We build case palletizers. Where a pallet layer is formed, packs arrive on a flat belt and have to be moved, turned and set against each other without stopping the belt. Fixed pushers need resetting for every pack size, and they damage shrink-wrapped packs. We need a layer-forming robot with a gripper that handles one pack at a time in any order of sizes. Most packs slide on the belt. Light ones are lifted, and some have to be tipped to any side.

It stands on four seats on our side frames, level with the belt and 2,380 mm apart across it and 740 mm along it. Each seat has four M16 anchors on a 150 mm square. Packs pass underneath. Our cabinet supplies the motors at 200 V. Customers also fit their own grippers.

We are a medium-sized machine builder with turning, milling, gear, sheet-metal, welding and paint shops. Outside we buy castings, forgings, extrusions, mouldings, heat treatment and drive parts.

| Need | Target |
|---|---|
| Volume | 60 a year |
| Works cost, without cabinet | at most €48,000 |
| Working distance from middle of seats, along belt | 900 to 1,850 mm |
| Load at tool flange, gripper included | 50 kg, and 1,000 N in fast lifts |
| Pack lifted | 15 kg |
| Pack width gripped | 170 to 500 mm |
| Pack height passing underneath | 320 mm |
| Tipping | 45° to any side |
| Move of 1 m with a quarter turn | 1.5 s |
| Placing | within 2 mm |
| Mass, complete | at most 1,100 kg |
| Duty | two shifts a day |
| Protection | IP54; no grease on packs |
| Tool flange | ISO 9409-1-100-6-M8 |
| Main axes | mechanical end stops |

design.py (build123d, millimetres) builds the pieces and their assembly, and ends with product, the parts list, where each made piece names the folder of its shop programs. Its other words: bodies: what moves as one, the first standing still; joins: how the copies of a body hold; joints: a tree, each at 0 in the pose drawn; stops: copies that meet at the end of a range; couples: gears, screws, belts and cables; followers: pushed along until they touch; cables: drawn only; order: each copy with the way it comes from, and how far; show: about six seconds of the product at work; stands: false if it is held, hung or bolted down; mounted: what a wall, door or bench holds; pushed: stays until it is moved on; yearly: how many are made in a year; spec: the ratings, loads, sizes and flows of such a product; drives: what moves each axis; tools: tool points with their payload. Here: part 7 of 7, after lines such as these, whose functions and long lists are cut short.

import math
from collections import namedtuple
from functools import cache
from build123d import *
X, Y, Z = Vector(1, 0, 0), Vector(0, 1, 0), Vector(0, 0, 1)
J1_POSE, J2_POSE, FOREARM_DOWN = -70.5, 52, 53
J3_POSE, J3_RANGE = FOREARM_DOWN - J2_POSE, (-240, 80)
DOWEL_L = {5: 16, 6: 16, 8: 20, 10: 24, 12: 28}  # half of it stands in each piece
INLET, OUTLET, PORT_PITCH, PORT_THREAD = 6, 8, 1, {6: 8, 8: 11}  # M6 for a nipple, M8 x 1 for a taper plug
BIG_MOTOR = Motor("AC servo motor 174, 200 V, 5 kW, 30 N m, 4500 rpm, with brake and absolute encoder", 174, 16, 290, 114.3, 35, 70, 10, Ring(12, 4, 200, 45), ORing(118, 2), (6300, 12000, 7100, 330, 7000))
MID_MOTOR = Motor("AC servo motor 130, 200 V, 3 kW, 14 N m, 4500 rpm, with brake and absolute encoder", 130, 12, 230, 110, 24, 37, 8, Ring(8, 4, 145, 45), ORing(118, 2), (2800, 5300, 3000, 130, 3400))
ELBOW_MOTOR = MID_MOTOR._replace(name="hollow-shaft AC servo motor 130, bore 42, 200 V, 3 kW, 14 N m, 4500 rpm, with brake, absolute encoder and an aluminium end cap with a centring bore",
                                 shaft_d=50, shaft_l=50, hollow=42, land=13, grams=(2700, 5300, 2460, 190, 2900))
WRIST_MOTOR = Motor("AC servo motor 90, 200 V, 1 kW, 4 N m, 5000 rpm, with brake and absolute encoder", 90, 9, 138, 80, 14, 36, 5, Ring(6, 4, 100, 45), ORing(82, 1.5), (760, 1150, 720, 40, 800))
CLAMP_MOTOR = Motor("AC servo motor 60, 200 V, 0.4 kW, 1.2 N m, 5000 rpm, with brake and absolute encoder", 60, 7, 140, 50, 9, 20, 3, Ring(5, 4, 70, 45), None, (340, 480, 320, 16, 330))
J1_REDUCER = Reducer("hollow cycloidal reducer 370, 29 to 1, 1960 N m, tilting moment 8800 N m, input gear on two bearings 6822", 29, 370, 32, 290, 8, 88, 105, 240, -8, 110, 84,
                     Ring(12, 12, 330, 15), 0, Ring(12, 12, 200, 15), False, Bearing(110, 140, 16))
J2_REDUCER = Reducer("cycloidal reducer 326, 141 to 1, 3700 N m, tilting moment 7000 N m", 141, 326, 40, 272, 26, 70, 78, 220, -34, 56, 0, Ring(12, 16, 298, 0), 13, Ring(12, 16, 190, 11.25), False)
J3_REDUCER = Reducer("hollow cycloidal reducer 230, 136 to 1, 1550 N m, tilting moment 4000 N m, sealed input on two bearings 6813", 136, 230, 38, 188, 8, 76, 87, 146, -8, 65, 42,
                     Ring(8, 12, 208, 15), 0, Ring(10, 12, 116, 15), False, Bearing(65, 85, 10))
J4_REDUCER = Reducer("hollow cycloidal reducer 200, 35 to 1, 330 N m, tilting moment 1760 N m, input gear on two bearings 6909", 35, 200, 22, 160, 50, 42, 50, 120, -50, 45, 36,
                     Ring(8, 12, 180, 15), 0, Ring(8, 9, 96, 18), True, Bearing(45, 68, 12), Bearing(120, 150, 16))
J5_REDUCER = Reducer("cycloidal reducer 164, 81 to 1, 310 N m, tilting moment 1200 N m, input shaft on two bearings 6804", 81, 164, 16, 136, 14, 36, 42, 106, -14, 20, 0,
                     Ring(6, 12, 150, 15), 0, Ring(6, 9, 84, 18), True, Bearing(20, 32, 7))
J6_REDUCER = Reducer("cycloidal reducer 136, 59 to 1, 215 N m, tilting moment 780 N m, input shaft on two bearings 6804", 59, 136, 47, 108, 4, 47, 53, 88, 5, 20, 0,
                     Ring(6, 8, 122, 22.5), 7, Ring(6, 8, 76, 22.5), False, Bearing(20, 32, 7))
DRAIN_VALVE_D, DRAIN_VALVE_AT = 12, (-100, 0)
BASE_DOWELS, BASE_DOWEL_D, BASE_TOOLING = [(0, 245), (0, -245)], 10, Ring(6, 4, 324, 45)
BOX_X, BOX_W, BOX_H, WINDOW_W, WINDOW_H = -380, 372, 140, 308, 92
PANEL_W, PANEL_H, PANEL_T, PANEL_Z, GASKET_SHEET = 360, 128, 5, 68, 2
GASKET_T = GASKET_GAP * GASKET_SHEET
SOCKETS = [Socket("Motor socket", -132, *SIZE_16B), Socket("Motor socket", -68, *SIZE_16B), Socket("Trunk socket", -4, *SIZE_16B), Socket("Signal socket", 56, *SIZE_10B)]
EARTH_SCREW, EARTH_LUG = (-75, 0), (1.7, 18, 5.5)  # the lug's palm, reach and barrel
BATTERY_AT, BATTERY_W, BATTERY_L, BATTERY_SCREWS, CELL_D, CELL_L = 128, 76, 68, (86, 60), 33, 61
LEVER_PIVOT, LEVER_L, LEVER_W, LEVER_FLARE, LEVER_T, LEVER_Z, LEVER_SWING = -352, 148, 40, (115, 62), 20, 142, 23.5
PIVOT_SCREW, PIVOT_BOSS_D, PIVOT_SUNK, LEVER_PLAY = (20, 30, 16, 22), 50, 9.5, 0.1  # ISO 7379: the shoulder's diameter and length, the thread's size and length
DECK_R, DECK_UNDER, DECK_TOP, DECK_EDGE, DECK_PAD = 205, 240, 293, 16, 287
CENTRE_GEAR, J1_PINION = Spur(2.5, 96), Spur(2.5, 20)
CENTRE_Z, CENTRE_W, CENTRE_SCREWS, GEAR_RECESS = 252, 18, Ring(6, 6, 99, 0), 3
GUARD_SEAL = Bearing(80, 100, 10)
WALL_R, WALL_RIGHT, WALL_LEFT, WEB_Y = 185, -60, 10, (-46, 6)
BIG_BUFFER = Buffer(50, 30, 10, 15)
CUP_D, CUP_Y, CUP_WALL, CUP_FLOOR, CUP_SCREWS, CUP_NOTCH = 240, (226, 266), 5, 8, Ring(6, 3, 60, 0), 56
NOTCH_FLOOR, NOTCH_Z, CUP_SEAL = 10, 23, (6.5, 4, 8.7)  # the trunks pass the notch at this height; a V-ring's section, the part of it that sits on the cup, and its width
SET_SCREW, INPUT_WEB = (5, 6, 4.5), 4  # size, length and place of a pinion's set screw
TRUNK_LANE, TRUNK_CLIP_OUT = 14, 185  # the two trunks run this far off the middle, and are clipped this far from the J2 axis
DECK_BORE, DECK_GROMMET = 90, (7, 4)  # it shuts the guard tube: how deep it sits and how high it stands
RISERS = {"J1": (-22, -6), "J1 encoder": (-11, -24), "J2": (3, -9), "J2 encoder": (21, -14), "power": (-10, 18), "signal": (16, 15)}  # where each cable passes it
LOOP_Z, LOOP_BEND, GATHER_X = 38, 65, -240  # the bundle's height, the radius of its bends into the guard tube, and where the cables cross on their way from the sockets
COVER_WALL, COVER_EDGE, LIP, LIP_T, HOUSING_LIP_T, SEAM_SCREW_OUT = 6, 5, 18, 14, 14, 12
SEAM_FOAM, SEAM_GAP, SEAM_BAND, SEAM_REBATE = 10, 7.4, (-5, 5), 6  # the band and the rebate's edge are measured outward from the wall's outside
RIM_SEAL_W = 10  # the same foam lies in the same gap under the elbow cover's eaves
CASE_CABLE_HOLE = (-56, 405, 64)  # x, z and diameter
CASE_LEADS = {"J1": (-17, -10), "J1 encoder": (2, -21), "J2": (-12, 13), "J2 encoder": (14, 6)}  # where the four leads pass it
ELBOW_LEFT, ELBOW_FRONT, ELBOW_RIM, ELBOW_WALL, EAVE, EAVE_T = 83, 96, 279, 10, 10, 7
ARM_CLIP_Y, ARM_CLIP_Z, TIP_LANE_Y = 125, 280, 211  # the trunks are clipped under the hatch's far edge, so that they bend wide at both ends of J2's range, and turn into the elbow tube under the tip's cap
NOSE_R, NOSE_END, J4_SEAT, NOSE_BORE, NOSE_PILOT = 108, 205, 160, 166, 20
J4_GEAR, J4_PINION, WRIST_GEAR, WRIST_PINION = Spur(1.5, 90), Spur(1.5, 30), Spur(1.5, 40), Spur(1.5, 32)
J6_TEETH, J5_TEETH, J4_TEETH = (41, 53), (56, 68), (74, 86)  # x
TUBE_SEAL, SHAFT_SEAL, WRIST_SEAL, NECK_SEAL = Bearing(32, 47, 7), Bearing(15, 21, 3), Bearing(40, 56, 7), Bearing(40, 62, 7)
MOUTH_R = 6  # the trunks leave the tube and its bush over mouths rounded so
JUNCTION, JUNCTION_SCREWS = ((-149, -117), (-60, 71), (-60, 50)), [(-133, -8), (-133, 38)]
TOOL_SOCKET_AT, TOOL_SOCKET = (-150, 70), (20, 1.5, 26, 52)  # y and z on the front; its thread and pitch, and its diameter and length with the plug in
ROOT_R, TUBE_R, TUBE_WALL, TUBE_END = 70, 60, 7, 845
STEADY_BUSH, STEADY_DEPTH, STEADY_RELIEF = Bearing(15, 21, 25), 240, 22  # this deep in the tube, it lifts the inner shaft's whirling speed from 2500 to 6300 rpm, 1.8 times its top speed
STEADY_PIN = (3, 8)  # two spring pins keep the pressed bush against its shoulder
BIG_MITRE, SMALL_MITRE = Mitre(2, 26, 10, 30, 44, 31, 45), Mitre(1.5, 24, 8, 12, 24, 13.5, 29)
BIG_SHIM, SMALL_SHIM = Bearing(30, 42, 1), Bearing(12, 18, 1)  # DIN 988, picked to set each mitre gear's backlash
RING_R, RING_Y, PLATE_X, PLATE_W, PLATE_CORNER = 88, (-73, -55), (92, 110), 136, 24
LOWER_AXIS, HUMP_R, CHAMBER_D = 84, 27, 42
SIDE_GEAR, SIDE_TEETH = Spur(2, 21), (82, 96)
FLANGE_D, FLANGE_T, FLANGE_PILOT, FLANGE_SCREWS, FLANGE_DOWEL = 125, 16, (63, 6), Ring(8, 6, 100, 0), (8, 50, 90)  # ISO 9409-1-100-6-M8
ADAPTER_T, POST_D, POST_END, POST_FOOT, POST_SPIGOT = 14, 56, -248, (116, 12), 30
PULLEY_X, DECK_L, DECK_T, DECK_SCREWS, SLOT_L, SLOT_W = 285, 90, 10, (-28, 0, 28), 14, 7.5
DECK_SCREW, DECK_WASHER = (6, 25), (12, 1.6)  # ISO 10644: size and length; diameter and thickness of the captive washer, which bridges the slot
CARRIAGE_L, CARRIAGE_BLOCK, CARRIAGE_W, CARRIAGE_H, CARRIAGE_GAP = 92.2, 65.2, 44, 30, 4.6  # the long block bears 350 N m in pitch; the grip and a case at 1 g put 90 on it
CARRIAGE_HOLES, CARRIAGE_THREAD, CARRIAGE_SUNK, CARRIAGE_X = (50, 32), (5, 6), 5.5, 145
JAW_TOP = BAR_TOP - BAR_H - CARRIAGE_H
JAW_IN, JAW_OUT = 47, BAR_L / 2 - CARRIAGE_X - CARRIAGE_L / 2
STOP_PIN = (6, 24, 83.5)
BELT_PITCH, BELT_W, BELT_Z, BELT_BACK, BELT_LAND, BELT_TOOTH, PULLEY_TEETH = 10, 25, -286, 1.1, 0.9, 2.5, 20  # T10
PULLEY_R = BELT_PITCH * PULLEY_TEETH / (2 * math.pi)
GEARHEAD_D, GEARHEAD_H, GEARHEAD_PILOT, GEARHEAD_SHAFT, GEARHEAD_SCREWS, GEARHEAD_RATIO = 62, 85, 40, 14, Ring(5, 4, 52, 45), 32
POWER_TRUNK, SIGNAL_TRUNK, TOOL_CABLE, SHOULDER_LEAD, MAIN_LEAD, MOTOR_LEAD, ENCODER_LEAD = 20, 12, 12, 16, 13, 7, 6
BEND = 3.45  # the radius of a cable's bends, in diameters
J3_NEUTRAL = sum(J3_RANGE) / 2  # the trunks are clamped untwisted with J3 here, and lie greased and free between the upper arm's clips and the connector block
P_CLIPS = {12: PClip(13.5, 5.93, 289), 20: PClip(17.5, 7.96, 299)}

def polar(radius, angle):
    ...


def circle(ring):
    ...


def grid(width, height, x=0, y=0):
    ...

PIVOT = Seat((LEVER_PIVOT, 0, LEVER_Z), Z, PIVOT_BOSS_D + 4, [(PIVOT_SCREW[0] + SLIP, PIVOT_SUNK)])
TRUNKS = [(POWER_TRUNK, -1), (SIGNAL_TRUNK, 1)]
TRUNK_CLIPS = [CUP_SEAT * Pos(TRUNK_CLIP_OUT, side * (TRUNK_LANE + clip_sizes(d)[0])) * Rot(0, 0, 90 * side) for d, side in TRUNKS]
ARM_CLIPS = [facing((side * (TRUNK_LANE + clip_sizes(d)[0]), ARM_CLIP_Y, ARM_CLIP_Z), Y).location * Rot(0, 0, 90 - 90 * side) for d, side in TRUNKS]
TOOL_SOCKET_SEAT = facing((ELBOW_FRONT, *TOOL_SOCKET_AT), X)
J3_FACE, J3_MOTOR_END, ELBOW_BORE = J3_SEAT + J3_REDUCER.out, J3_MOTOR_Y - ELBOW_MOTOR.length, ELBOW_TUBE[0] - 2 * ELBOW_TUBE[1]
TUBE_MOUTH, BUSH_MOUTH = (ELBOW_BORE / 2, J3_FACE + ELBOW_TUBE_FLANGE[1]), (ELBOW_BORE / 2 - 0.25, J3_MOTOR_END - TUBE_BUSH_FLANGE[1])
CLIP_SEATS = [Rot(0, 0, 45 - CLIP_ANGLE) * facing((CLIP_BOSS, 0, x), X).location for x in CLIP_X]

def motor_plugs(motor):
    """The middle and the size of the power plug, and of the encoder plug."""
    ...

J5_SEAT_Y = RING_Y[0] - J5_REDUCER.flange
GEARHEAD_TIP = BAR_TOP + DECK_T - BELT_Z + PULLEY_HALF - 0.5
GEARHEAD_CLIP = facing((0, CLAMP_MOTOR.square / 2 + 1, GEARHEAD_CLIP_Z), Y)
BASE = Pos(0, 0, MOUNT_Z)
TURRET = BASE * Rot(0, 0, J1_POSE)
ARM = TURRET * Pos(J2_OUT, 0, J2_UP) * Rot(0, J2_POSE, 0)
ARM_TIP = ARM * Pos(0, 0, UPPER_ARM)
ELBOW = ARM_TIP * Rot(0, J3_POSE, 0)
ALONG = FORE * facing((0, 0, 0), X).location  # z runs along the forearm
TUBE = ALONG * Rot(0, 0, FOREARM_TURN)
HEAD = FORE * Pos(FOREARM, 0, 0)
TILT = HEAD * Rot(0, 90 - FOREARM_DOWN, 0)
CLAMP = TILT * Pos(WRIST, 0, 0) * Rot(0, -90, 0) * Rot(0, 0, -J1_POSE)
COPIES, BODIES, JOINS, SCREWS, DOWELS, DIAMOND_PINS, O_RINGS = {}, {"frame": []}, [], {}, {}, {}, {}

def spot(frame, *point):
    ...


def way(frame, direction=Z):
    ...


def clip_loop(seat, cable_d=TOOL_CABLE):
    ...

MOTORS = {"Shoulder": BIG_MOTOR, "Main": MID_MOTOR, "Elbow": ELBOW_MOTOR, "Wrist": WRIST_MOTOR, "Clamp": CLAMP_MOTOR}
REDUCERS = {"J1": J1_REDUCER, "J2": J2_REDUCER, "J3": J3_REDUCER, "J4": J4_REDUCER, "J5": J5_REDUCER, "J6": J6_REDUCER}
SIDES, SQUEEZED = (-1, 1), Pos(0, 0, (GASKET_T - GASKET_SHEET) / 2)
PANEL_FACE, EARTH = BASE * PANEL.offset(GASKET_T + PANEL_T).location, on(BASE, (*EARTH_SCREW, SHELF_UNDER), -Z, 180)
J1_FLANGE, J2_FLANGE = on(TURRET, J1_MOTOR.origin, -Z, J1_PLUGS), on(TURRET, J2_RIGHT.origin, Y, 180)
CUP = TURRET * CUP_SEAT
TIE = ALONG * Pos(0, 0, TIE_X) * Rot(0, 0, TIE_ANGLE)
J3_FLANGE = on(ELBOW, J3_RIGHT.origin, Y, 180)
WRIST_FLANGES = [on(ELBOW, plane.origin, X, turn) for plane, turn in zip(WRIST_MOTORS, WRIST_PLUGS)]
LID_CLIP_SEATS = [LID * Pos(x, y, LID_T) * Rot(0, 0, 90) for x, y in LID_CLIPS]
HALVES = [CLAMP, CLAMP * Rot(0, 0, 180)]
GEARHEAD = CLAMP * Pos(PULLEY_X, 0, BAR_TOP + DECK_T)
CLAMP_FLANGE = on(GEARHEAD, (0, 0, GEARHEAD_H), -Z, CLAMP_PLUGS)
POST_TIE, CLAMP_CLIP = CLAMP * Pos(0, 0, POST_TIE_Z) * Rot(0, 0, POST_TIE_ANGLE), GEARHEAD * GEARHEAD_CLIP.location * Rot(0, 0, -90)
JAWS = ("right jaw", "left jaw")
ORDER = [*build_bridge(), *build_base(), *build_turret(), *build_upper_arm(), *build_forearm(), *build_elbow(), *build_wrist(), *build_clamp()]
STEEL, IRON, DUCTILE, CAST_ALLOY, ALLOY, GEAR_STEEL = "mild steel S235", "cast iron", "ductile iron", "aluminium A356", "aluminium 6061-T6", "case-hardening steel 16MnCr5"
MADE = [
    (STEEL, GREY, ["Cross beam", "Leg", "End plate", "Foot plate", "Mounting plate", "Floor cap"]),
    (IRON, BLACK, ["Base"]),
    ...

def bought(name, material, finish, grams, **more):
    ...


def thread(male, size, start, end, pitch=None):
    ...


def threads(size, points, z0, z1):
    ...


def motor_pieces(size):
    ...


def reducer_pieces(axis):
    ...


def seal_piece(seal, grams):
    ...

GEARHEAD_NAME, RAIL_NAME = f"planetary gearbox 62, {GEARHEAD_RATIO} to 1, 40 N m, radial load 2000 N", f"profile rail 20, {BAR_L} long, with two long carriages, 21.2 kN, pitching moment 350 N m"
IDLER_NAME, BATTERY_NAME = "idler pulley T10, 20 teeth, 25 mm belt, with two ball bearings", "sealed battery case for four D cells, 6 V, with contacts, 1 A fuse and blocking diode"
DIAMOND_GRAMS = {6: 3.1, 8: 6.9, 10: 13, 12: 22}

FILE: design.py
CLIP_NAMES = {12: "P-clip 12 mm, band 12 wide, rubber-lined steel, M5", 20: "long-footed P-clip for a 20 mm cable, band 12 wide, rubber-lined steel, M5"}
PIECES = {
    **{name: {"folder": name.lower().replace(" ", "_"), "material": material, "finish": finish} for material, finish, names in MADE for name in names},
    **{name: piece for size in MOTORS for name, piece in motor_pieces(size).items()},
    **{name: piece for axis in REDUCERS for name, piece in reducer_pieces(axis).items()},
    **{name: {"bought": f"ISO4762 M{size}x{length}"} for name, (size, length) in SCREWS.items()},
    **{name: {"bought": f"ORING {bore}x{cord}"} for name, (bore, cord) in O_RINGS.items()},
    **{name: {"bought": f"ISO2338 {size}x{DOWEL_L[size]}"} for name, size in DOWELS.items()},
    **{name: bought(f"diamond locating pin {size} x {DOWEL_L[size]}, shank m6, head f6, hardened and ground", "bearing steel", "ground steel", DIAMOND_GRAMS[size]) for name, size in DIAMOND_PINS.items()},
    **{f"{size} mitre gear": bought(f"Zerol mitre gear, module {mitre.module}, {mitre.teeth} teeth, bore {mitre.bore} with keyway, hardened and lapped in pairs", "steel", "bright steel", grams)
       for size, mitre, grams in (("Large", BIG_MITRE, 150), ("Small", SMALL_MITRE, 60))},
    **{f"{name} shim": bought("shim ring {} x {} x {}, steel, DIN 988".format(*size), "steel", "ground steel", grams) for name, size, grams in (("Large", BIG_SHIM, 5.3), ("Small", SMALL_SHIM, 1.1))},
    **{f"Neck bearing {part} ring": bought("double-row angular contact ball bearing 3206-2RS, sealed, 30 x 62 x 23.8", "bearing steel", "bright steel", grams) for part, grams in (("inner", 100), ("outer", 190))},
    **{f"{name} bearing {part} ring": {"bought": f"BEARING {number}"} for name, number in (("Tail", 6001), ("Thrust", 6902)) for part in ("inner", "outer")},

    **{f"Tube bearing {part} ring": bought("deep-groove ball bearing 6806, 30 x 42 x 7", "bearing steel", "bright steel", grams) for part, grams in (("inner", 9), ("outer", 17))},
    "Tilt bearing": bought("deep-groove ball bearing 6808 NR, with snap ring, 40 x 52 x 7", "bearing steel", "bright steel", 34),
    **{f"Cross bearing {part} ring": {"bought": "BEARING 6002"} for part in ("inner", "outer")},
    "Shaft needle bearing": bought("drawn cup needle bearing HK1512, 15 x 21 x 12", "bearing steel", "bright steel", 11),
    "Idler needle bearing": bought("drawn cup needle bearing HK1212, 12 x 18 x 12", "bearing steel", "bright steel", 9),
    "Steady bush": bought("sintered bronze bush {} x {} x {}".format(*STEADY_BUSH), "sintered bronze", "bronze", 28),
    "Spring pin": bought("slotted spring pin {} x {}, ISO 8752".format(*STEADY_PIN), "spring steel", "blackened spring steel", 0.3),
    "Shaft circlip": bought("shaft circlip DIN 471 15 x 1, groove 14.3 x 1.1", "spring steel", "blackened spring steel", 0.72, flexible=True),
    "Bore circlip": bought("bore circlip DIN 472 62 x 2, groove 65 x 2.15", "spring steel", "blackened spring steel", 12, flexible=True),
    "Mitre circlip": bought("shaft circlip DIN 471 12 x 1, groove 11.5 x 1.1", "spring steel", "blackened spring steel", 0.5, flexible=True),
    "Thrust circlip": bought("bore circlip DIN 472 28 x 1.2, groove 29.4 x 1.3", "spring steel", "blackened spring steel", 1.8, flexible=True),
    "Guard seal": seal_piece(GUARD_SEAL, 55), "Tube seal": seal_piece(TUBE_SEAL, 16), "Shaft seal": seal_piece(SHAFT_SEAL, 1), "Wrist seal": seal_piece(WRIST_SEAL, 18), "Neck seal": seal_piece(NECK_SEAL, 26),
    "Parallel key": bought("key 5 x 5 x 12 with round ends, C45", "steel C45", "bright steel", 2.1), "Small key": bought("key 4 x 4 x 14 with round ends, C45", "steel C45", "bright steel", 1.6),
    "Set screw": {"bought": f"ISO4026 M{SET_SCREW[0]}x{SET_SCREW[1]}"}, "Spacer ring": bought("ground spacer ring 15 x 20 x 4", "steel", "ground steel", 4),
    "Base dowel": {"bought": f"ISO2338 {BASE_DOWEL_D}x40"}, "Flange dowel": {"bought": f"ISO2338 {FLANGE_DOWEL[0]}x16"}, "Stop pin": {"bought": f"ISO2338 {STOP_PIN[0]}x{STOP_PIN[1]}"},
    "Idler pin": bought("hardened dowel pin ISO 8734, 12 x 40", "bearing steel", "ground steel", 35), "Idler nut": {"bought": "ISO4032 M12"},
    "Grease nipple": bought("cone-head lubricating nipple M6", "zinc steel", "zinc steel", 3.1, threads=[thread(True, 6, (0, 0, -5.5), (0, 0, 0))]),
    "Grease plug": bought("taper screw plug DIN906 M8x1, steel, hexagon socket 4", STEEL, "blackened steel", 2.5,
                          threads=[thread(True, OUTLET, (0, 0, 0), (0, 0, -OUTLET), PORT_PITCH) | {"taper": "1:16"}]),
    "Rim seal": bought(f"self-adhesive foam strip {RIM_SEAL_W} x {SEAM_FOAM}, closed cells, cut to length", "foam", "black rubber", 9),
    "Lead grommet": bought(f"split grommet for a {CASE_CABLE_HOLE[2]} hole and four cables", "rubber NBR", "black rubber", 30),
    "Earth terminal": bought("bare ring terminal 6 mm2, M6", "copper, tinned", "tin", 2.1), "Spring washer": {"bought": "DIN137 M6"},
    "Washer screw": bought("socket cap screw M{}x{} with captive washer {} x {}, ISO 10644, 10.9".format(*DECK_SCREW, *DECK_WASHER), "steel", "blackened steel", 9,
                           threads=[thread(True, DECK_SCREW[0], (0, 0, 0), (0, 0, DECK_WASHER[1] - DECK_SCREW[1]))]),
    "Pulley washer": bought("wide washer 5.3 x 20 x 1.5", "zinc steel", "zinc steel", 3.4),
    "Buffer": bought("polyurethane stop buffer {} x {}, stud M{} x {}".format(*BIG_BUFFER), "rubber", "black rubber", 110, threads=[thread(True, BIG_BUFFER.stud, (0, 0, 0), (0, 0, -BIG_BUFFER.stud_l))]),
    "Eye bolt": bought("eye bolt DIN580 M16, 700 kg, steel C15E, zinc-plated", "zinc steel", "zinc steel", 273, threads=[thread(True, 16, (0, 0, 0), (0, 0, -27))]),
    "Pivot screw": bought("shoulder screw {} x {}, M{}, ISO 7379, 12.9".format(*PIVOT_SCREW), "steel", "blackened steel", 180, threads=[thread(True, PIVOT_SCREW[2], (0, 0, 0), (0, 0, -PIVOT_SCREW[3]))]),
    "Diamond pin": bought(f"diamond locating pin {BASE_DOWEL_D} m6 x 40, hardened and ground", "bearing steel", "ground steel", 20),
    "Deck grommet": bought(f"split grommet for a {DECK_BORE} hole and six cables", "rubber NBR", "black rubber", 70),
    "Notch grommet": bought(f"split grommet for a notch {CUP_NOTCH} wide and two cables", "rubber NBR", "black rubber", 12),
    "Cup seal": bought(f"V-ring seal V-250L, free bore 225, stretched onto a diameter of {CUP_D}, free width 10.5, fitted 6.5 to 9.5", "rubber NBR", "black rubber", 30),
    "Drain valve": bought(f"duckbill drain valve for a {DRAIN_VALVE_D} hole", "rubber NBR", "black rubber", 1),
    "Tool socket": bought("sealed hybrid panel socket M23 with its plug, keyed, 630 V, 4 poles of 20 A, brake pair and 6 signal poles, thread M20 x 1.5", "zinc", "nickel", 140,
                          threads=[thread(True, TOOL_SOCKET[0], (0, 0, 0), (0, 0, -ELBOW_WALL), TOOL_SOCKET[1])]),
    "Hole plug": bought("push-in plug for a 6.6 hole, 8 long", "TPE", "#f2d500 rubber", 0.3),
    **{f"Clip band {size}": bought(CLIP_NAMES[size], "zinc steel", "zinc steel", grams) for size, grams in zip(P_CLIPS, (5.9, 8))},
    **{f"Clip liner {size}": bought(CLIP_NAMES[size], "rubber", "black rubber", grams, flexible=True) for size, grams in zip(P_CLIPS, (1.3, 2.1))},
    "Cable tie": bought("cable tie 4.8 x 430, nylon, 220 N", "PA6", "black plastic", 3, flexible=True),
    "Post tie": bought("cable tie 4.8 x 250, nylon, 220 N", "PA6", "black plastic", 1.6, flexible=True),
    "Motor socket": bought("heavy-duty panel socket 16 B with flange seal, IP65, coded, with cable clamp, 830 V, 4 poles of 80 A, 2 of 16 A and earth", "aluminium", "grey paint", 290),
    "Trunk socket": bought("heavy-duty panel socket 16 B with flange seal, IP65, coded, with cable clamp, 400 V, two modules with 2 poles of 70 A, two with 8 of 16 A, and earth", "aluminium", "grey paint", 300),
    "Signal socket": bought("heavy-duty panel socket 10 B with flange seal, IP65, coded, with cable clamp, 250 V, 42 poles of 10 A", "aluminium", "grey paint", 190),
    "Battery case": bought(BATTERY_NAME, "ABS", "black plastic", 150, threads=threads(4, [(0, 0)], CELL_L + 4, CELL_L - 11)),
    "Battery lid": bought(BATTERY_NAME, "ABS", "black plastic", 35),
    "Cell": bought("alkaline cell D, LR20, 1.5 V", "steel", "zinc steel", 140),
    "Connector block": bought("harness connector block, with cable clamps and keyed plugs for five motors and encoders, 400 V, 70 A a pole for J3 and 16 A for the others", "PA6-GF30", "grey plastic", 620,
                              threads=[thread(False, 6, (x, JUNCTION[1][1], z), (x, JUNCTION[1][1] - 12, z)) for x, z in JUNCTION_SCREWS]),
    "Gearhead housing": bought(GEARHEAD_NAME, "aluminium", "aluminium", 650, threads=threads(5, circle(CLAMP_MOTOR.screws), GEARHEAD_H, GEARHEAD_H - 12) + threads(5, circle(GEARHEAD_SCREWS), 0, 9)
                               + [thread(False, 5, GEARHEAD_CLIP.origin, GEARHEAD_CLIP.offset(-10).origin)]),
    "Gearhead carrier": bought(GEARHEAD_NAME, "steel", "bright steel", 340, threads=threads(5, [(0, 0)], -GEARHEAD_TIP, 12.5 - GEARHEAD_TIP)),
    "Gearhead sun": bought(GEARHEAD_NAME, "steel", "bright steel", 40),
    "Drive pulley": bought("timing pulley T10, 20 teeth, 25 mm belt, bore 14, keyway", "steel", "zinc steel", 600),
    "Idler pulley": bought(IDLER_NAME, "aluminium", "aluminium", 185), "Idler hub": bought(IDLER_NAME, "steel", "bright steel", 135),
    "Belt": bought("timing belt T10, 25 wide, endless, 1340 long, 134 teeth, steel cords, 1250 N", "TPU", "#5a4a42 rubber", 155, flexible=True),
    "Belt clamp": bought("clamp plate for a T10 belt, 25 wide", "aluminium", "aluminium", 55),
    "Rail": bought(RAIL_NAME, "bearing steel", "ground steel", 1525),
    "Carriage": bought(RAIL_NAME, "bearing steel", "ground steel", 390, threads=threads(CARRIAGE_THREAD[0], grid(*CARRIAGE_HOLES), CARRIAGE_H, CARRIAGE_H - CARRIAGE_THREAD[1])),
    "Star knob": bought("star knob 32, M6x16 stud, DIN 6336", "PA6-GF30", "black plastic", 16, threads=[thread(True, 6, (0, 0, 0), (0, 0, -16))]),
    "Clamping lever": bought("adjustable clamping lever M6 x 12, lever 45 mm, zinc", "zinc", "black paint", 36, threads=[thread(True, 6, (0, 0, 0), (0, 0, -12))]),
}


def hinge(name, parent, body, frame, axis=Z, span=None, pose=0):
    joint = {"name": name, "type": "hinge", "on": parent, "moves": body, "at": spot(frame, 0, 0, 0), "axis": way(frame, axis)}
    return joint | {"range": [end - pose for end in span]} if span else joint


def spins(body, parent, frame, axis=Z):
    return hinge(body, parent, body, frame, axis)


def reduced(follower, joint, ratio, one, other):
    return {"follows": follower, "drive": joint, "ratio": ratio, "between": [one, other], "unit": True}


def mitred(follower, joint, ratio, one, other):
    return {"follows": follower, "drive": joint, "ratio": ratio, "between": [one, other]}


def geared(follower, joint, wheel, pinion, one, other):
    return {"follows": follower, "drive": joint, "ratio": -wheel.teeth / pinion.teeth, "between": [one, other]}


def drive(joint, size, number, rated, peak, speed, **more):
    return {"joint": joint, "by": [f"{size} motor stator-{number}", f"{size} motor rotor-{number}"], "rated": rated, "peak": peak, "speed": speed, "brake": True, **more}


def cable(d, finish, *runs):
    """Each run is a body, its frame, and points with the cable's direction there."""
    return {"d": d, "finish": finish, "through": [[body, spot(frame, *point), way(frame, heading)] for body, frame, points in runs for point, heading in points]}


def at_plug(body, flange, motor, which, heading):
    """The end of a lead at a motor's power plug (0) or encoder plug (1); heading is along one of the motor's axes."""
    middle, size = motor_plugs(motor)[which]
    return body, flange, [(middle - Vector(heading.X * size.X, heading.Y * size.Y, heading.Z * size.Z) / 2, heading)]


def socket_back(number, across=0, up=0):
    return Vector(BOX_X - GASKET_T - PANEL_T + 16, SOCKETS[number].at + across, PANEL_Z + up)


def bend(corner, before, after, radius):
    """A quarter circle that rounds a corner of a cable's way."""
    corner = Vector(corner)
    return [(corner - before * radius, before), (corner + (after - before) * radius * (1 - math.sqrt(0.5)), before + after), (corner + after * radius, after)]


def riser(name, start, gathered):
    """From a socket into the bundle, once round the base's room, in to its middle, and up the guard tube to the deck's grommet."""
    (x, y), (across, height, heading) = RISERS[name], gathered
    turn = [((*polar(LOOP_BEND * (1 + math.sqrt(2)) - x, angle), LOOP_Z - y), polar(1, angle - 90)) for angle in (135, 90, 45, 0)]
    inward = [(Vector(LOOP_BEND, -LOOP_BEND, LOOP_Z - y) + Vector(polar(LOOP_BEND - x, angle)), polar(1, angle - 90)) for angle in (-45, -90, -135)]
    return (("frame", BASE, [(start, X), ((GATHER_X, across, height), heading), *turn, *inward, *bend((x, y, LOOP_Z - y), Y, Z, LOOP_BEND + y)]),
            ("turret", TURRET, [((x, y, DECK_TOP + DECK_GROMMET[1]), Z)]))


ELBOW_TURNS = {  # behind the J3 motor each trunk lies in a loose turn, which shares J3's twist with the run in the tube; the thin one turns outside the thick one
    "power": [((0, -227, 27), (0, -1, 0.9)), ((-11, -258, 94), (-0.4, -0.1, 1)), ((-96, -253, 152), (-1, 0.1, 0)), ((-172, -229, 107), (-0.5, 0.4, -1)), ((-173, -195, 15), (0.3, 0.7, -1)),
              ((-143, -125, -38), (0.3, 1, -0.3))],
    "signal": [((8, -236, 14), (0.2, -1, 1)), ((7, -262, 95), (-0.3, 0, 1)), ((-93, -251, 169), (-1, 0.2, 0)), ((-169, -216, 123), (-0.4, 0.5, -1)), ((-166, -164, 51), (0.4, 1, -0.9))],
}


def out_of_bush(lane):
    """Where and how a trunk leaves the elbow tube. It lies straight in it at the middle of J3's range, and winds as J3 turns from there."""
    mouth = Vector(lane, BUSH_MOUTH[1] + MOUTH_R, 0).rotate(Axis.Y, -J3_NEUTRAL)
    run = TIP_LANE_Y - BEND * POWER_TRUNK - mouth.Y
    return mouth, Y.cross(mouth) * math.radians(J3_POSE - J3_NEUTRAL) - Y * run / 2


def trunk(number, name, start, gathered, deck, hub):
    """Up the guard tube, over the deck, into the cup on the J2 axis, along the inside of the upper arm, through the J3 reducer and motor, and by a loose turn to the connector block."""
    d, side = TRUNKS[number]
    lane = side * (ELBOW_BORE / 2 - 1.5 - d / 2)
    end = Vector(sum(JUNCTION[0]) / 2, JUNCTION[1][0], -20 + side * 26)
    return cable(d, "black rubber", *riser(name, start, gathered), ("turret", TURRET, deck),
                 ("turret", clip_loop(TURRET * TRUNK_CLIPS[number], d), [((0, 0, 0), Y * side)]), ("turret", CUP, [((CUP_D / 2 - 4, TRUNK_LANE * side, NOTCH_Z), (-1, 0, 0.12))]),
                 ("upper arm", ARM, hub), ("upper arm", clip_loop(ARM * ARM_CLIPS[number], d), [((0, 0, 0), -Y * side)]),
                 ("upper arm", ARM_TIP, bend((lane, TIP_LANE_Y, 2), Z, -Y, BEND * POWER_TRUNK)),
                 ("elbow", ELBOW, [out_of_bush(lane), *ELBOW_TURNS[name], (end, Y)]))


def from_block(x, y):
    return "elbow", ELBOW, [((x, y, JUNCTION[2][1]), Z)]


def case_hole(name):
    return (CASE_CABLE_HOLE[0] + CASE_LEADS[name][0], WALL_RIGHT - COVER_WALL / 2, CASE_CABLE_HOLE[1] + CASE_LEADS[name][1]), -Y


BOOT_D, BOOT_X = 16, (14, 44)  # past its last clip the tool cable parts, in a moulded boot, into a power lead and an encoder lead
BOOT = [("clamp", clip_loop(CLAMP_CLIP), [((0, x, 0), Y)]) for x in BOOT_X]
TOOL_RUN = [  # a loop over the forearm's root that winds onto it for a turn of J4 each way, a bow for J5, and a loop for a turn of J6 each way
    ("elbow", ELBOW, [(TOOL_SOCKET_SEAT.offset(TOOL_SOCKET[3]).origin, X)]),
    ("elbow", ALONG, [((-174, -144, 307), (-0.3, -0.4, 1)), ((-238, -152, 458), (-0.6, 0.6, 1)), ((-272, -94, 505), (-0.3, 1, 0.3)), ((-284, -13, 498), (0, 1, -0.5))]),
    ("forearm", ALONG, [((-270, 50, 445), (0.4, 0.7, -1)), ((-185, 88, 308), (1, 0, -1)), ((-117, 85, 260), (1, -0.1, -0.4)), ((-35, 79, 250), (1, -0.1, 0.2))]),
    *[("forearm", clip_loop(TUBE * seat), [((0, 0, 0), Y)]) for seat in CLIP_SEATS], ("forearm", TIE, [((TUBE_R + 2 + TOOL_CABLE / 2, 0, 2), Z)]),
    ("forearm", HEAD, [((-112, 12, 98), (0.6, -0.1, 1)), ((-68, 64, 155), (0.3, 1, 0)), ((-60, 132, 98), (-0.1, 0.2, -1))]),
    *[("tilt", clip_loop(seat), [((0, 0, 0), -Y)]) for seat in LID_CLIP_SEATS],
    ("tilt", CLAMP, [((118, 88, 34), (0.3, 0.8, -1)), ((129, 152, -18), (0, 1, -0.5))]),
    ("clamp", CLAMP, [((101, 224, -48), (-0.9, 1, -0.3)), ((26, 250, -57), (-1, -0.2, 0)), ((-36, 200, -50), (-0.4, -1, 0.1)), ((-42, 118, -54), (0.2, -1, -0.2)), ((-16, 51, -95), (0.4, -0.7, -1))]),
    ("clamp", POST_TIE, [(((POST_D + TOOL_CABLE) / 2, 0, 2), -Z)]), ("clamp", CLAMP, [((52, 62, -214), (1, 0.1, 0))]), ("clamp", clip_loop(CLAMP_CLIP), [((0, 0, 0), Y)]), BOOT[0],
]

# Supply, all from the controller's cabinet by the four sockets on the base. The cabinet has the main breaker, and each amplifier limits its current:
#   motor rail, 283 V DC link from 200 V three-phase, one amplifier an axis, cut by two contactors when a stop button or a gate opens:
#     J2 27 A at rated torque and 72 A at peak, on cores of 6 mm2, and J1 15 A and 45 A, on 2.5 mm2: a motor socket each, with 80 A poles, and 80 A plugs at the motors
#     J3 15 A and 38 A: 70 A poles in trunk socket and connector block, 4 mm2 in the trunk and 2.5 mm2 in its lead, an 80 A plug at the motor
#     J4 to J6 5 A and 12 A, clamp 2.5 A and 4 A: 16 A poles, 0.75 mm2
#   brake rail, 90 V DC, fused at 4 A, 0.4 A a brake, a pair in each power socket and power lead; the brakes close without it
#   encoder rail, 5 V DC, fused at 2 A, 0.2 A an encoder, with a serial pair each that also reports the motor's heat; the four cells (6 V) keep the turn counts
#   earth: from the trunk socket to a screw of its own in the base, and by a core of each power lead to each motor's housing, which is screwed to bare metal of its link
#   J1 and J2: a power lead and an encoder lead each, from the sockets; J3 to J6 and the clamp: the two trunks to the connector block, then a lead pair each, or the grey tool cable
CABLES = [
    cable(MAIN_LEAD, "black rubber", *riser("J1", socket_back(1), (-14, 68, (1, 0.9, 0))),
          ("turret", TURRET, [((-49, -9, 362), (-0.8, -0.4, 1)), case_hole("J1"), ((-79, -150, 379), (0.1, -1, -0.2)), ((-46, -210, 380), (1, -0.6, 0.4))]), at_plug("turret", J1_FLANGE, MID_MOTOR, 0, -Z)),
    cable(ENCODER_LEAD, "black rubber", *riser("J1 encoder", socket_back(3, -8, 18), (54, 75, (1, 0.1, -0.1))),
          ("turret", TURRET, [((-29, -30, 347), (-0.7, -0.2, 1)), case_hole("J1 encoder"), ((-65, -100, 391), (-0.4, -1, 0.4)), ((-80, -181, 449), (0.1, -0.6, 1))]), at_plug("turret", J1_FLANGE, MID_MOTOR, 1, -Y)),
    cable(SHOULDER_LEAD, "black rubber", *riser("J2", socket_back(0), (-64, 62, (1, 1.2, -0.2))),
          ("turret", TURRET, [((-40, -1, 384), (-0.9, -0.5, 1)), case_hole("J2"), ((-77, -131, 467), (0, -0.4, 1)), ((-28, -162, 542), (1, -0.5, 0.6))]), at_plug("turret", J2_FLANGE, BIG_MOTOR, 0, -Z)),
    cable(ENCODER_LEAD, "black rubber", *riser("J2 encoder", socket_back(3, -8, 6), (36, 79, (1, -0.1, 0))),
          ("turret", TURRET, [((-9, -27, 370), (-0.7, -0.2, 1)), case_hole("J2 encoder"), ((-50, -93, 441), (-0.3, -0.2, 1)), ((-33, -111, 533), (0.5, -0.9, 1)), ((28, -314, 555), (0.9, -1, 0))]),
          at_plug("turret", J2_FLANGE, BIG_MOTOR, 1, -X)),
    trunk(0, "power", socket_back(2), (32, 57, (1, 0.5, -0.2)), [((-28, 53, 364), (-0.5, 1, 0.6)), ((-46, 180, 359), (0.6, 1, -0.3))], [((-25, 204, 11), (-0.3, -0.5, 1)), ((-33, 152, 141), (0.2, -0.3, 1))]),
    trunk(1, "signal", socket_back(3, 0, -22), (38, 35, (1, -0.1, -0.1)), [((17, 59, 351), (0, 1, 0.3)), ((31, 188, 347), (0.2, 1, 0.1))], [((-4, 202, 17), (-0.4, -0.5, 1)), ((-11, 146, 143), (0.2, -0.3, 1))]),
    cable(4, "red plastic", ("frame", BASE, [((BOX_X - GASKET_T - PANEL_T, BATTERY_AT, PANEL_Z), X), ((BOX_X + 50, 95, PANEL_Z + 12), -Y), (socket_back(3, 6, 20), -X)])),
    cable(5, "#8fc31f plastic", ("frame", BASE, [(socket_back(2, 0, 34), X), ((-150, 0, 98), X)]), ("frame", EARTH, [((EARTH_LUG[1], 0, EARTH_LUG[2] / 2), -X)])),
    cable(MAIN_LEAD, "black rubber", ("elbow", ELBOW, [((JUNCTION[0][1], 0, 30), (1, -0.8, 0)), ((-86, -42, 18), (0.3, -1, -0.3))]), at_plug("elbow", J3_FLANGE, ELBOW_MOTOR, 0, -Z)),
    cable(ENCODER_LEAD, "black rubber", ("elbow", ELBOW, [((-122, JUNCTION[1][0], -20), -Y), ((-108, -138, -14), (0.6, -1, 0.2))]), at_plug("elbow", J3_FLANGE, ELBOW_MOTOR, 1, -X)),
    cable(TOOL_CABLE, "black rubber", ("elbow", ELBOW, [((-133, JUNCTION[1][0], 35), -Y), ((-70, -140, 72), (1, -0.3, 0.1)), (TOOL_SOCKET_SEAT.offset(-ELBOW_WALL).origin, X)])),
    cable(MOTOR_LEAD, "black rubber", from_block(-140, -52), ("elbow", ELBOW, [((-150, -115, 125), (0, -1, 1))]), at_plug("elbow", WRIST_FLANGES[0], WRIST_MOTOR, 0, Z)),
    cable(ENCODER_LEAD, "black rubber", from_block(-140, -42), ("elbow", ELBOW, [((-160, -105, 145), (0, -1, 1))]), at_plug("elbow", WRIST_FLANGES[0], WRIST_MOTOR, 1, Z)),
    cable(MOTOR_LEAD, "black rubber", from_block(-140, 5), ("elbow", ELBOW, [((-167, -5, 202), Z)]), at_plug("elbow", WRIST_FLANGES[1], WRIST_MOTOR, 0, Z)),
    cable(ENCODER_LEAD, "black rubber", from_block(-140, 16), ("elbow", ELBOW, [((-145, 14, 200), Z)]), at_plug("elbow", WRIST_FLANGES[1], WRIST_MOTOR, 1, Z)),
    cable(MOTOR_LEAD, "black rubber", from_block(-128, -43), at_plug("elbow", WRIST_FLANGES[2], WRIST_MOTOR, 0, Z)),
    cable(ENCODER_LEAD, "black rubber", from_block(-142, -30), at_plug("elbow", WRIST_FLANGES[2], WRIST_MOTOR, 1, Z)),
    cable(TOOL_CABLE, "grey rubber", *TOOL_RUN),
    cable(BOOT_D, "black rubber", *BOOT),
    cable(MOTOR_LEAD, "grey rubber", BOOT[1], ("clamp", CLAMP, [((375, 39, -135), Z)]), at_plug("clamp", CLAMP_FLANGE, CLAMP_MOTOR, 0, -Y)),
    cable(ENCODER_LEAD, "black rubber", BOOT[1], ("clamp", CLAMP, [((388, 30, -120), Z)]), at_plug("clamp", CLAMP_FLANGE, CLAMP_MOTOR, 1, -Y)),
]

product = {
    "name": "Layer-forming robot of a case palletizer",
    "yearly": 60,
    "pieces": PIECES,  # cap screws are class 12.9, set with thread locker, which also seals those whose holes open into a grease room
    "bodies": BODIES,
    "joins": JOINS,
    "joints": [  # the controller's zone limits keep arm and clamp off the bridge and the belt; only each axis's own range is listed
        hinge("J1", "frame", "turret", TURRET, Z, (-180, 180), J1_POSE),
        hinge("J2", "turret", "upper arm", ARM, Y, (-90, 135), J2_POSE),
        hinge("J3", "upper arm", "elbow", ELBOW, Y, J3_RANGE, J3_POSE),
        hinge("J4", "elbow", "forearm", ALONG * Pos(0, 0, J4_SEAT), Z, (-360, 360)),
        hinge("J5", "forearm", "tilt", TILT, Y, (-125, 125), 90 - FOREARM_DOWN),
        hinge("J6", "tilt", "clamp", CLAMP, Z, (-360, 360), -J1_POSE),
        *[{"name": body, "type": "slide", "on": "clamp", "moves": body, "at": spot(half, CARRIAGE_X, 0, JAW_TOP), "axis": way(half, X), "range": [-JAW_IN, JAW_OUT]} for body, half in zip(JAWS, HALVES)],
        hinge("stop lever", "frame", "stop lever", BASE * Pos(PIVOT.origin), Z, (-LEVER_SWING, LEVER_SWING)),
        spins("J1 input", "turret", TURRET * Pos(0, 0, CENTRE_Z)), spins("J1 rotor", "turret", J1_FLANGE, -Z), spins("J2 rotor", "turret", J2_FLANGE), spins("J3 rotor", "elbow", J3_FLANGE),
        *[spins(body, "elbow", ALONG * Pos(0, 0, x)) for body, x in (("J4 input", J4_TEETH[0]), ("drive tube", J5_TEETH[0]), ("drive shaft", J6_TEETH[0]))],
        *[spins(f"{axis} rotor", "elbow", flange) for axis, flange in zip(("J4", "J5", "J6"), WRIST_FLANGES)],
        spins("J5 input", "tilt", HEAD * Pos(0, J5_SEAT_Y, 0), Y), spins("J6 input", "tilt", TILT * Pos(PLATE_X[1], 0, 0), X),
        *[spins(body, "tilt", TILT * Pos(k * LOWER_AXIS / 2, SIDE_TEETH[0], 0), Y) for k, body in enumerate(("upper cross shaft", "idler", "lower cross shaft"))],
        spins("clamp rotor", "clamp", GEARHEAD), spins("drive pulley", "clamp", GEARHEAD), spins("idler pulley", "clamp", HALVES[1] * Pos(PULLEY_X, 0, BELT_Z)),
    ],
    "stops": [stop for k, body in enumerate(JAWS) for stop in ({"joint": body, "at": -JAW_IN, "between": [f"Carriage-{2 * k + 1}", f"Stop pin-{2 * k + 2}"]},
                                                               {"joint": body, "at": JAW_OUT, "between": [f"Carriage-{2 * k + 1}", f"End bar-{k + 1}"]})]
             + [{"joint": "stop lever", "at": side * LEVER_SWING, "between": ["Stop lever-1", "Base-1"]} for side in SIDES],
    "followers": [{"joint": "stop lever", "between": ["Stop lever-1", "J1 striker-1"], "pushed": True}],

    "couples": [
        reduced("J1 input", "J1", -J1_REDUCER.ratio, "J1 reducer input gear-1", "J1 reducer carrier-1"),
        geared("J1 rotor", "J1 input", CENTRE_GEAR, J1_PINION, "J1 pinion-1", "Centre gear-1"),
        reduced("J2 rotor", "J2", J2_REDUCER.ratio, "J2 reducer input gear-1", "J2 reducer carrier-1"),
        reduced("J3 rotor", "J3", -J3_REDUCER.ratio, "J3 reducer input gear-1", "J3 reducer carrier-1"),
        reduced("J4 input", "J4", J4_REDUCER.ratio, "J4 reducer input gear-1", "J4 reducer carrier-1"),
        geared("J4 rotor", "J4 input", J4_GEAR, J4_PINION, "J4 pinion-1", "J4 gear-1"),
        reduced("J5 input", "J5", -J5_REDUCER.ratio, "J5 reducer input gear-1", "J5 reducer carrier-1"),
        # Tube and shaft also turn with J4, and the shaft with J5, which keeps their mitre gears in mesh; the controller adds that to their motors' turns, and a couple lists one drive only
        mitred("drive tube", "J5 input", 1 / J5_REDUCER.ratio - 1, "Large mitre gear-1", "Large mitre gear-2"),  # 1 to 1, less the tilt housing's own turn
        geared("J5 rotor", "drive tube", WRIST_GEAR, WRIST_PINION, "J5 pinion-1", "J5 gear-1"),
        reduced("J6 input", "J6", -J6_REDUCER.ratio, "J6 reducer input gear-1", "J6 reducer carrier-1"),
        mitred("lower cross shaft", "J6 input", -1, "Small mitre gear-3", "Small mitre gear-4"),
        geared("idler", "lower cross shaft", SIDE_GEAR, SIDE_GEAR, "Idler gear-1", "Side gear-2"),
        geared("upper cross shaft", "idler", SIDE_GEAR, SIDE_GEAR, "Side gear-1", "Idler gear-1"),
        mitred("drive shaft", "upper cross shaft", 1, "Small mitre gear-1", "Small mitre gear-2"),
        geared("J6 rotor", "drive shaft", WRIST_GEAR, WRIST_PINION, "J6 pinion-1", "J6 gear-1"),
        {"follows": "drive pulley", "drive": "right jaw", "ratio": -math.degrees(1 / PULLEY_R), "between": ["Drive pulley-1", "Belt clamp-1"], "belt": "Belt-1"},
        {"follows": "left jaw", "drive": "drive pulley", "ratio": -math.radians(PULLEY_R), "between": ["Belt clamp-2", "Drive pulley-1"], "belt": "Belt-1"},
        {"follows": "idler pulley", "drive": "drive pulley", "between": ["Idler pulley-1", "Drive pulley-1"], "belt": "Belt-1"},
        reduced("clamp rotor", "drive pulley", GEARHEAD_RATIO, "Gearhead sun-1", "Gearhead carrier-1"),
    ],
    "drives": [  # rated: motor x ratio x 0.8 in a reducer x 0.98 in each further mesh; peak: what motor, reducer or belt bears, whichever is least
        drive("J1", "Main", 1, 1520, 4500, 175), drive("J2", "Shoulder", 1, 3380, 9000, 175), drive("J3", "Elbow", 1, 1520, 3800, 175), drive("J4", "Wrist", 1, 325, 700, 250),
        drive("J5", "Wrist", 2, 305, 680, 250, **{"with": "J4"}), drive("J6", "Wrist", 3, 210, 480, 355, **{"with": "J5"}),
        drive("right jaw", "Clamp", 1, 940, 1100, 400),  # the belt's pull, which the two jaws share: 470 N on each pad holds 560 N at a friction of 0.6, and a 23 kg case lifted at twice its weight asks 450
    ],
    "tools": [{"on": "Tool flange-1", "at": spot(CLAMP, 0, 0, 0), "payload_kg": 50}],
    "cables": CABLES,
    "order": ORDER,
    "show": [
        {"move": {"J2": -14, "J3": 2, "J5": 12, "right jaw": 110}, "seconds": 0.8},
        {"move": {"J1": -40, "J2": -6, "J3": -16, "J4": 28, "J5": 22, "J6": 40}, "seconds": 1},
        {"move": {"J2": 5, "J3": -13, "J4": 0, "J5": 8}, "seconds": 0.7},
        {"move": {"right jaw": 0}, "seconds": 0.5},
        {"move": {"J1": 0, "J2": 0, "J3": 0, "J5": 0, "J6": -90}, "seconds": 1.3},
        {"move": {"right jaw": 110}, "seconds": 0.5},
        {"move": {"J2": -14, "J3": 2, "J5": 12, "J6": 0}, "seconds": 0.8},
        {"move": {"J2": 0, "J3": 0, "J5": 0, "right jaw": 0}, "seconds": 0.7},
    ],
    "stands": False,
    "mounted": [f"Foot plate-{k}" for k in range(1, 5)],  # each by four M16 anchors, which belong to the site
    "spec": {
        "grams": 560000 + 27000 + 321000,  # the arm, and estimates for clamp and bridge
        "volts": 200,
        "ip": 54,
        "loads": [{"on": "Tool flange-1", "newtons": 1000, "way": [0, 0, -1]}],  # the payload at twice its weight, as the arm lifts it
        "mates": [["Tool flange-1", f"PCD {FLANGE_SCREWS.circle}"]],
    },
}
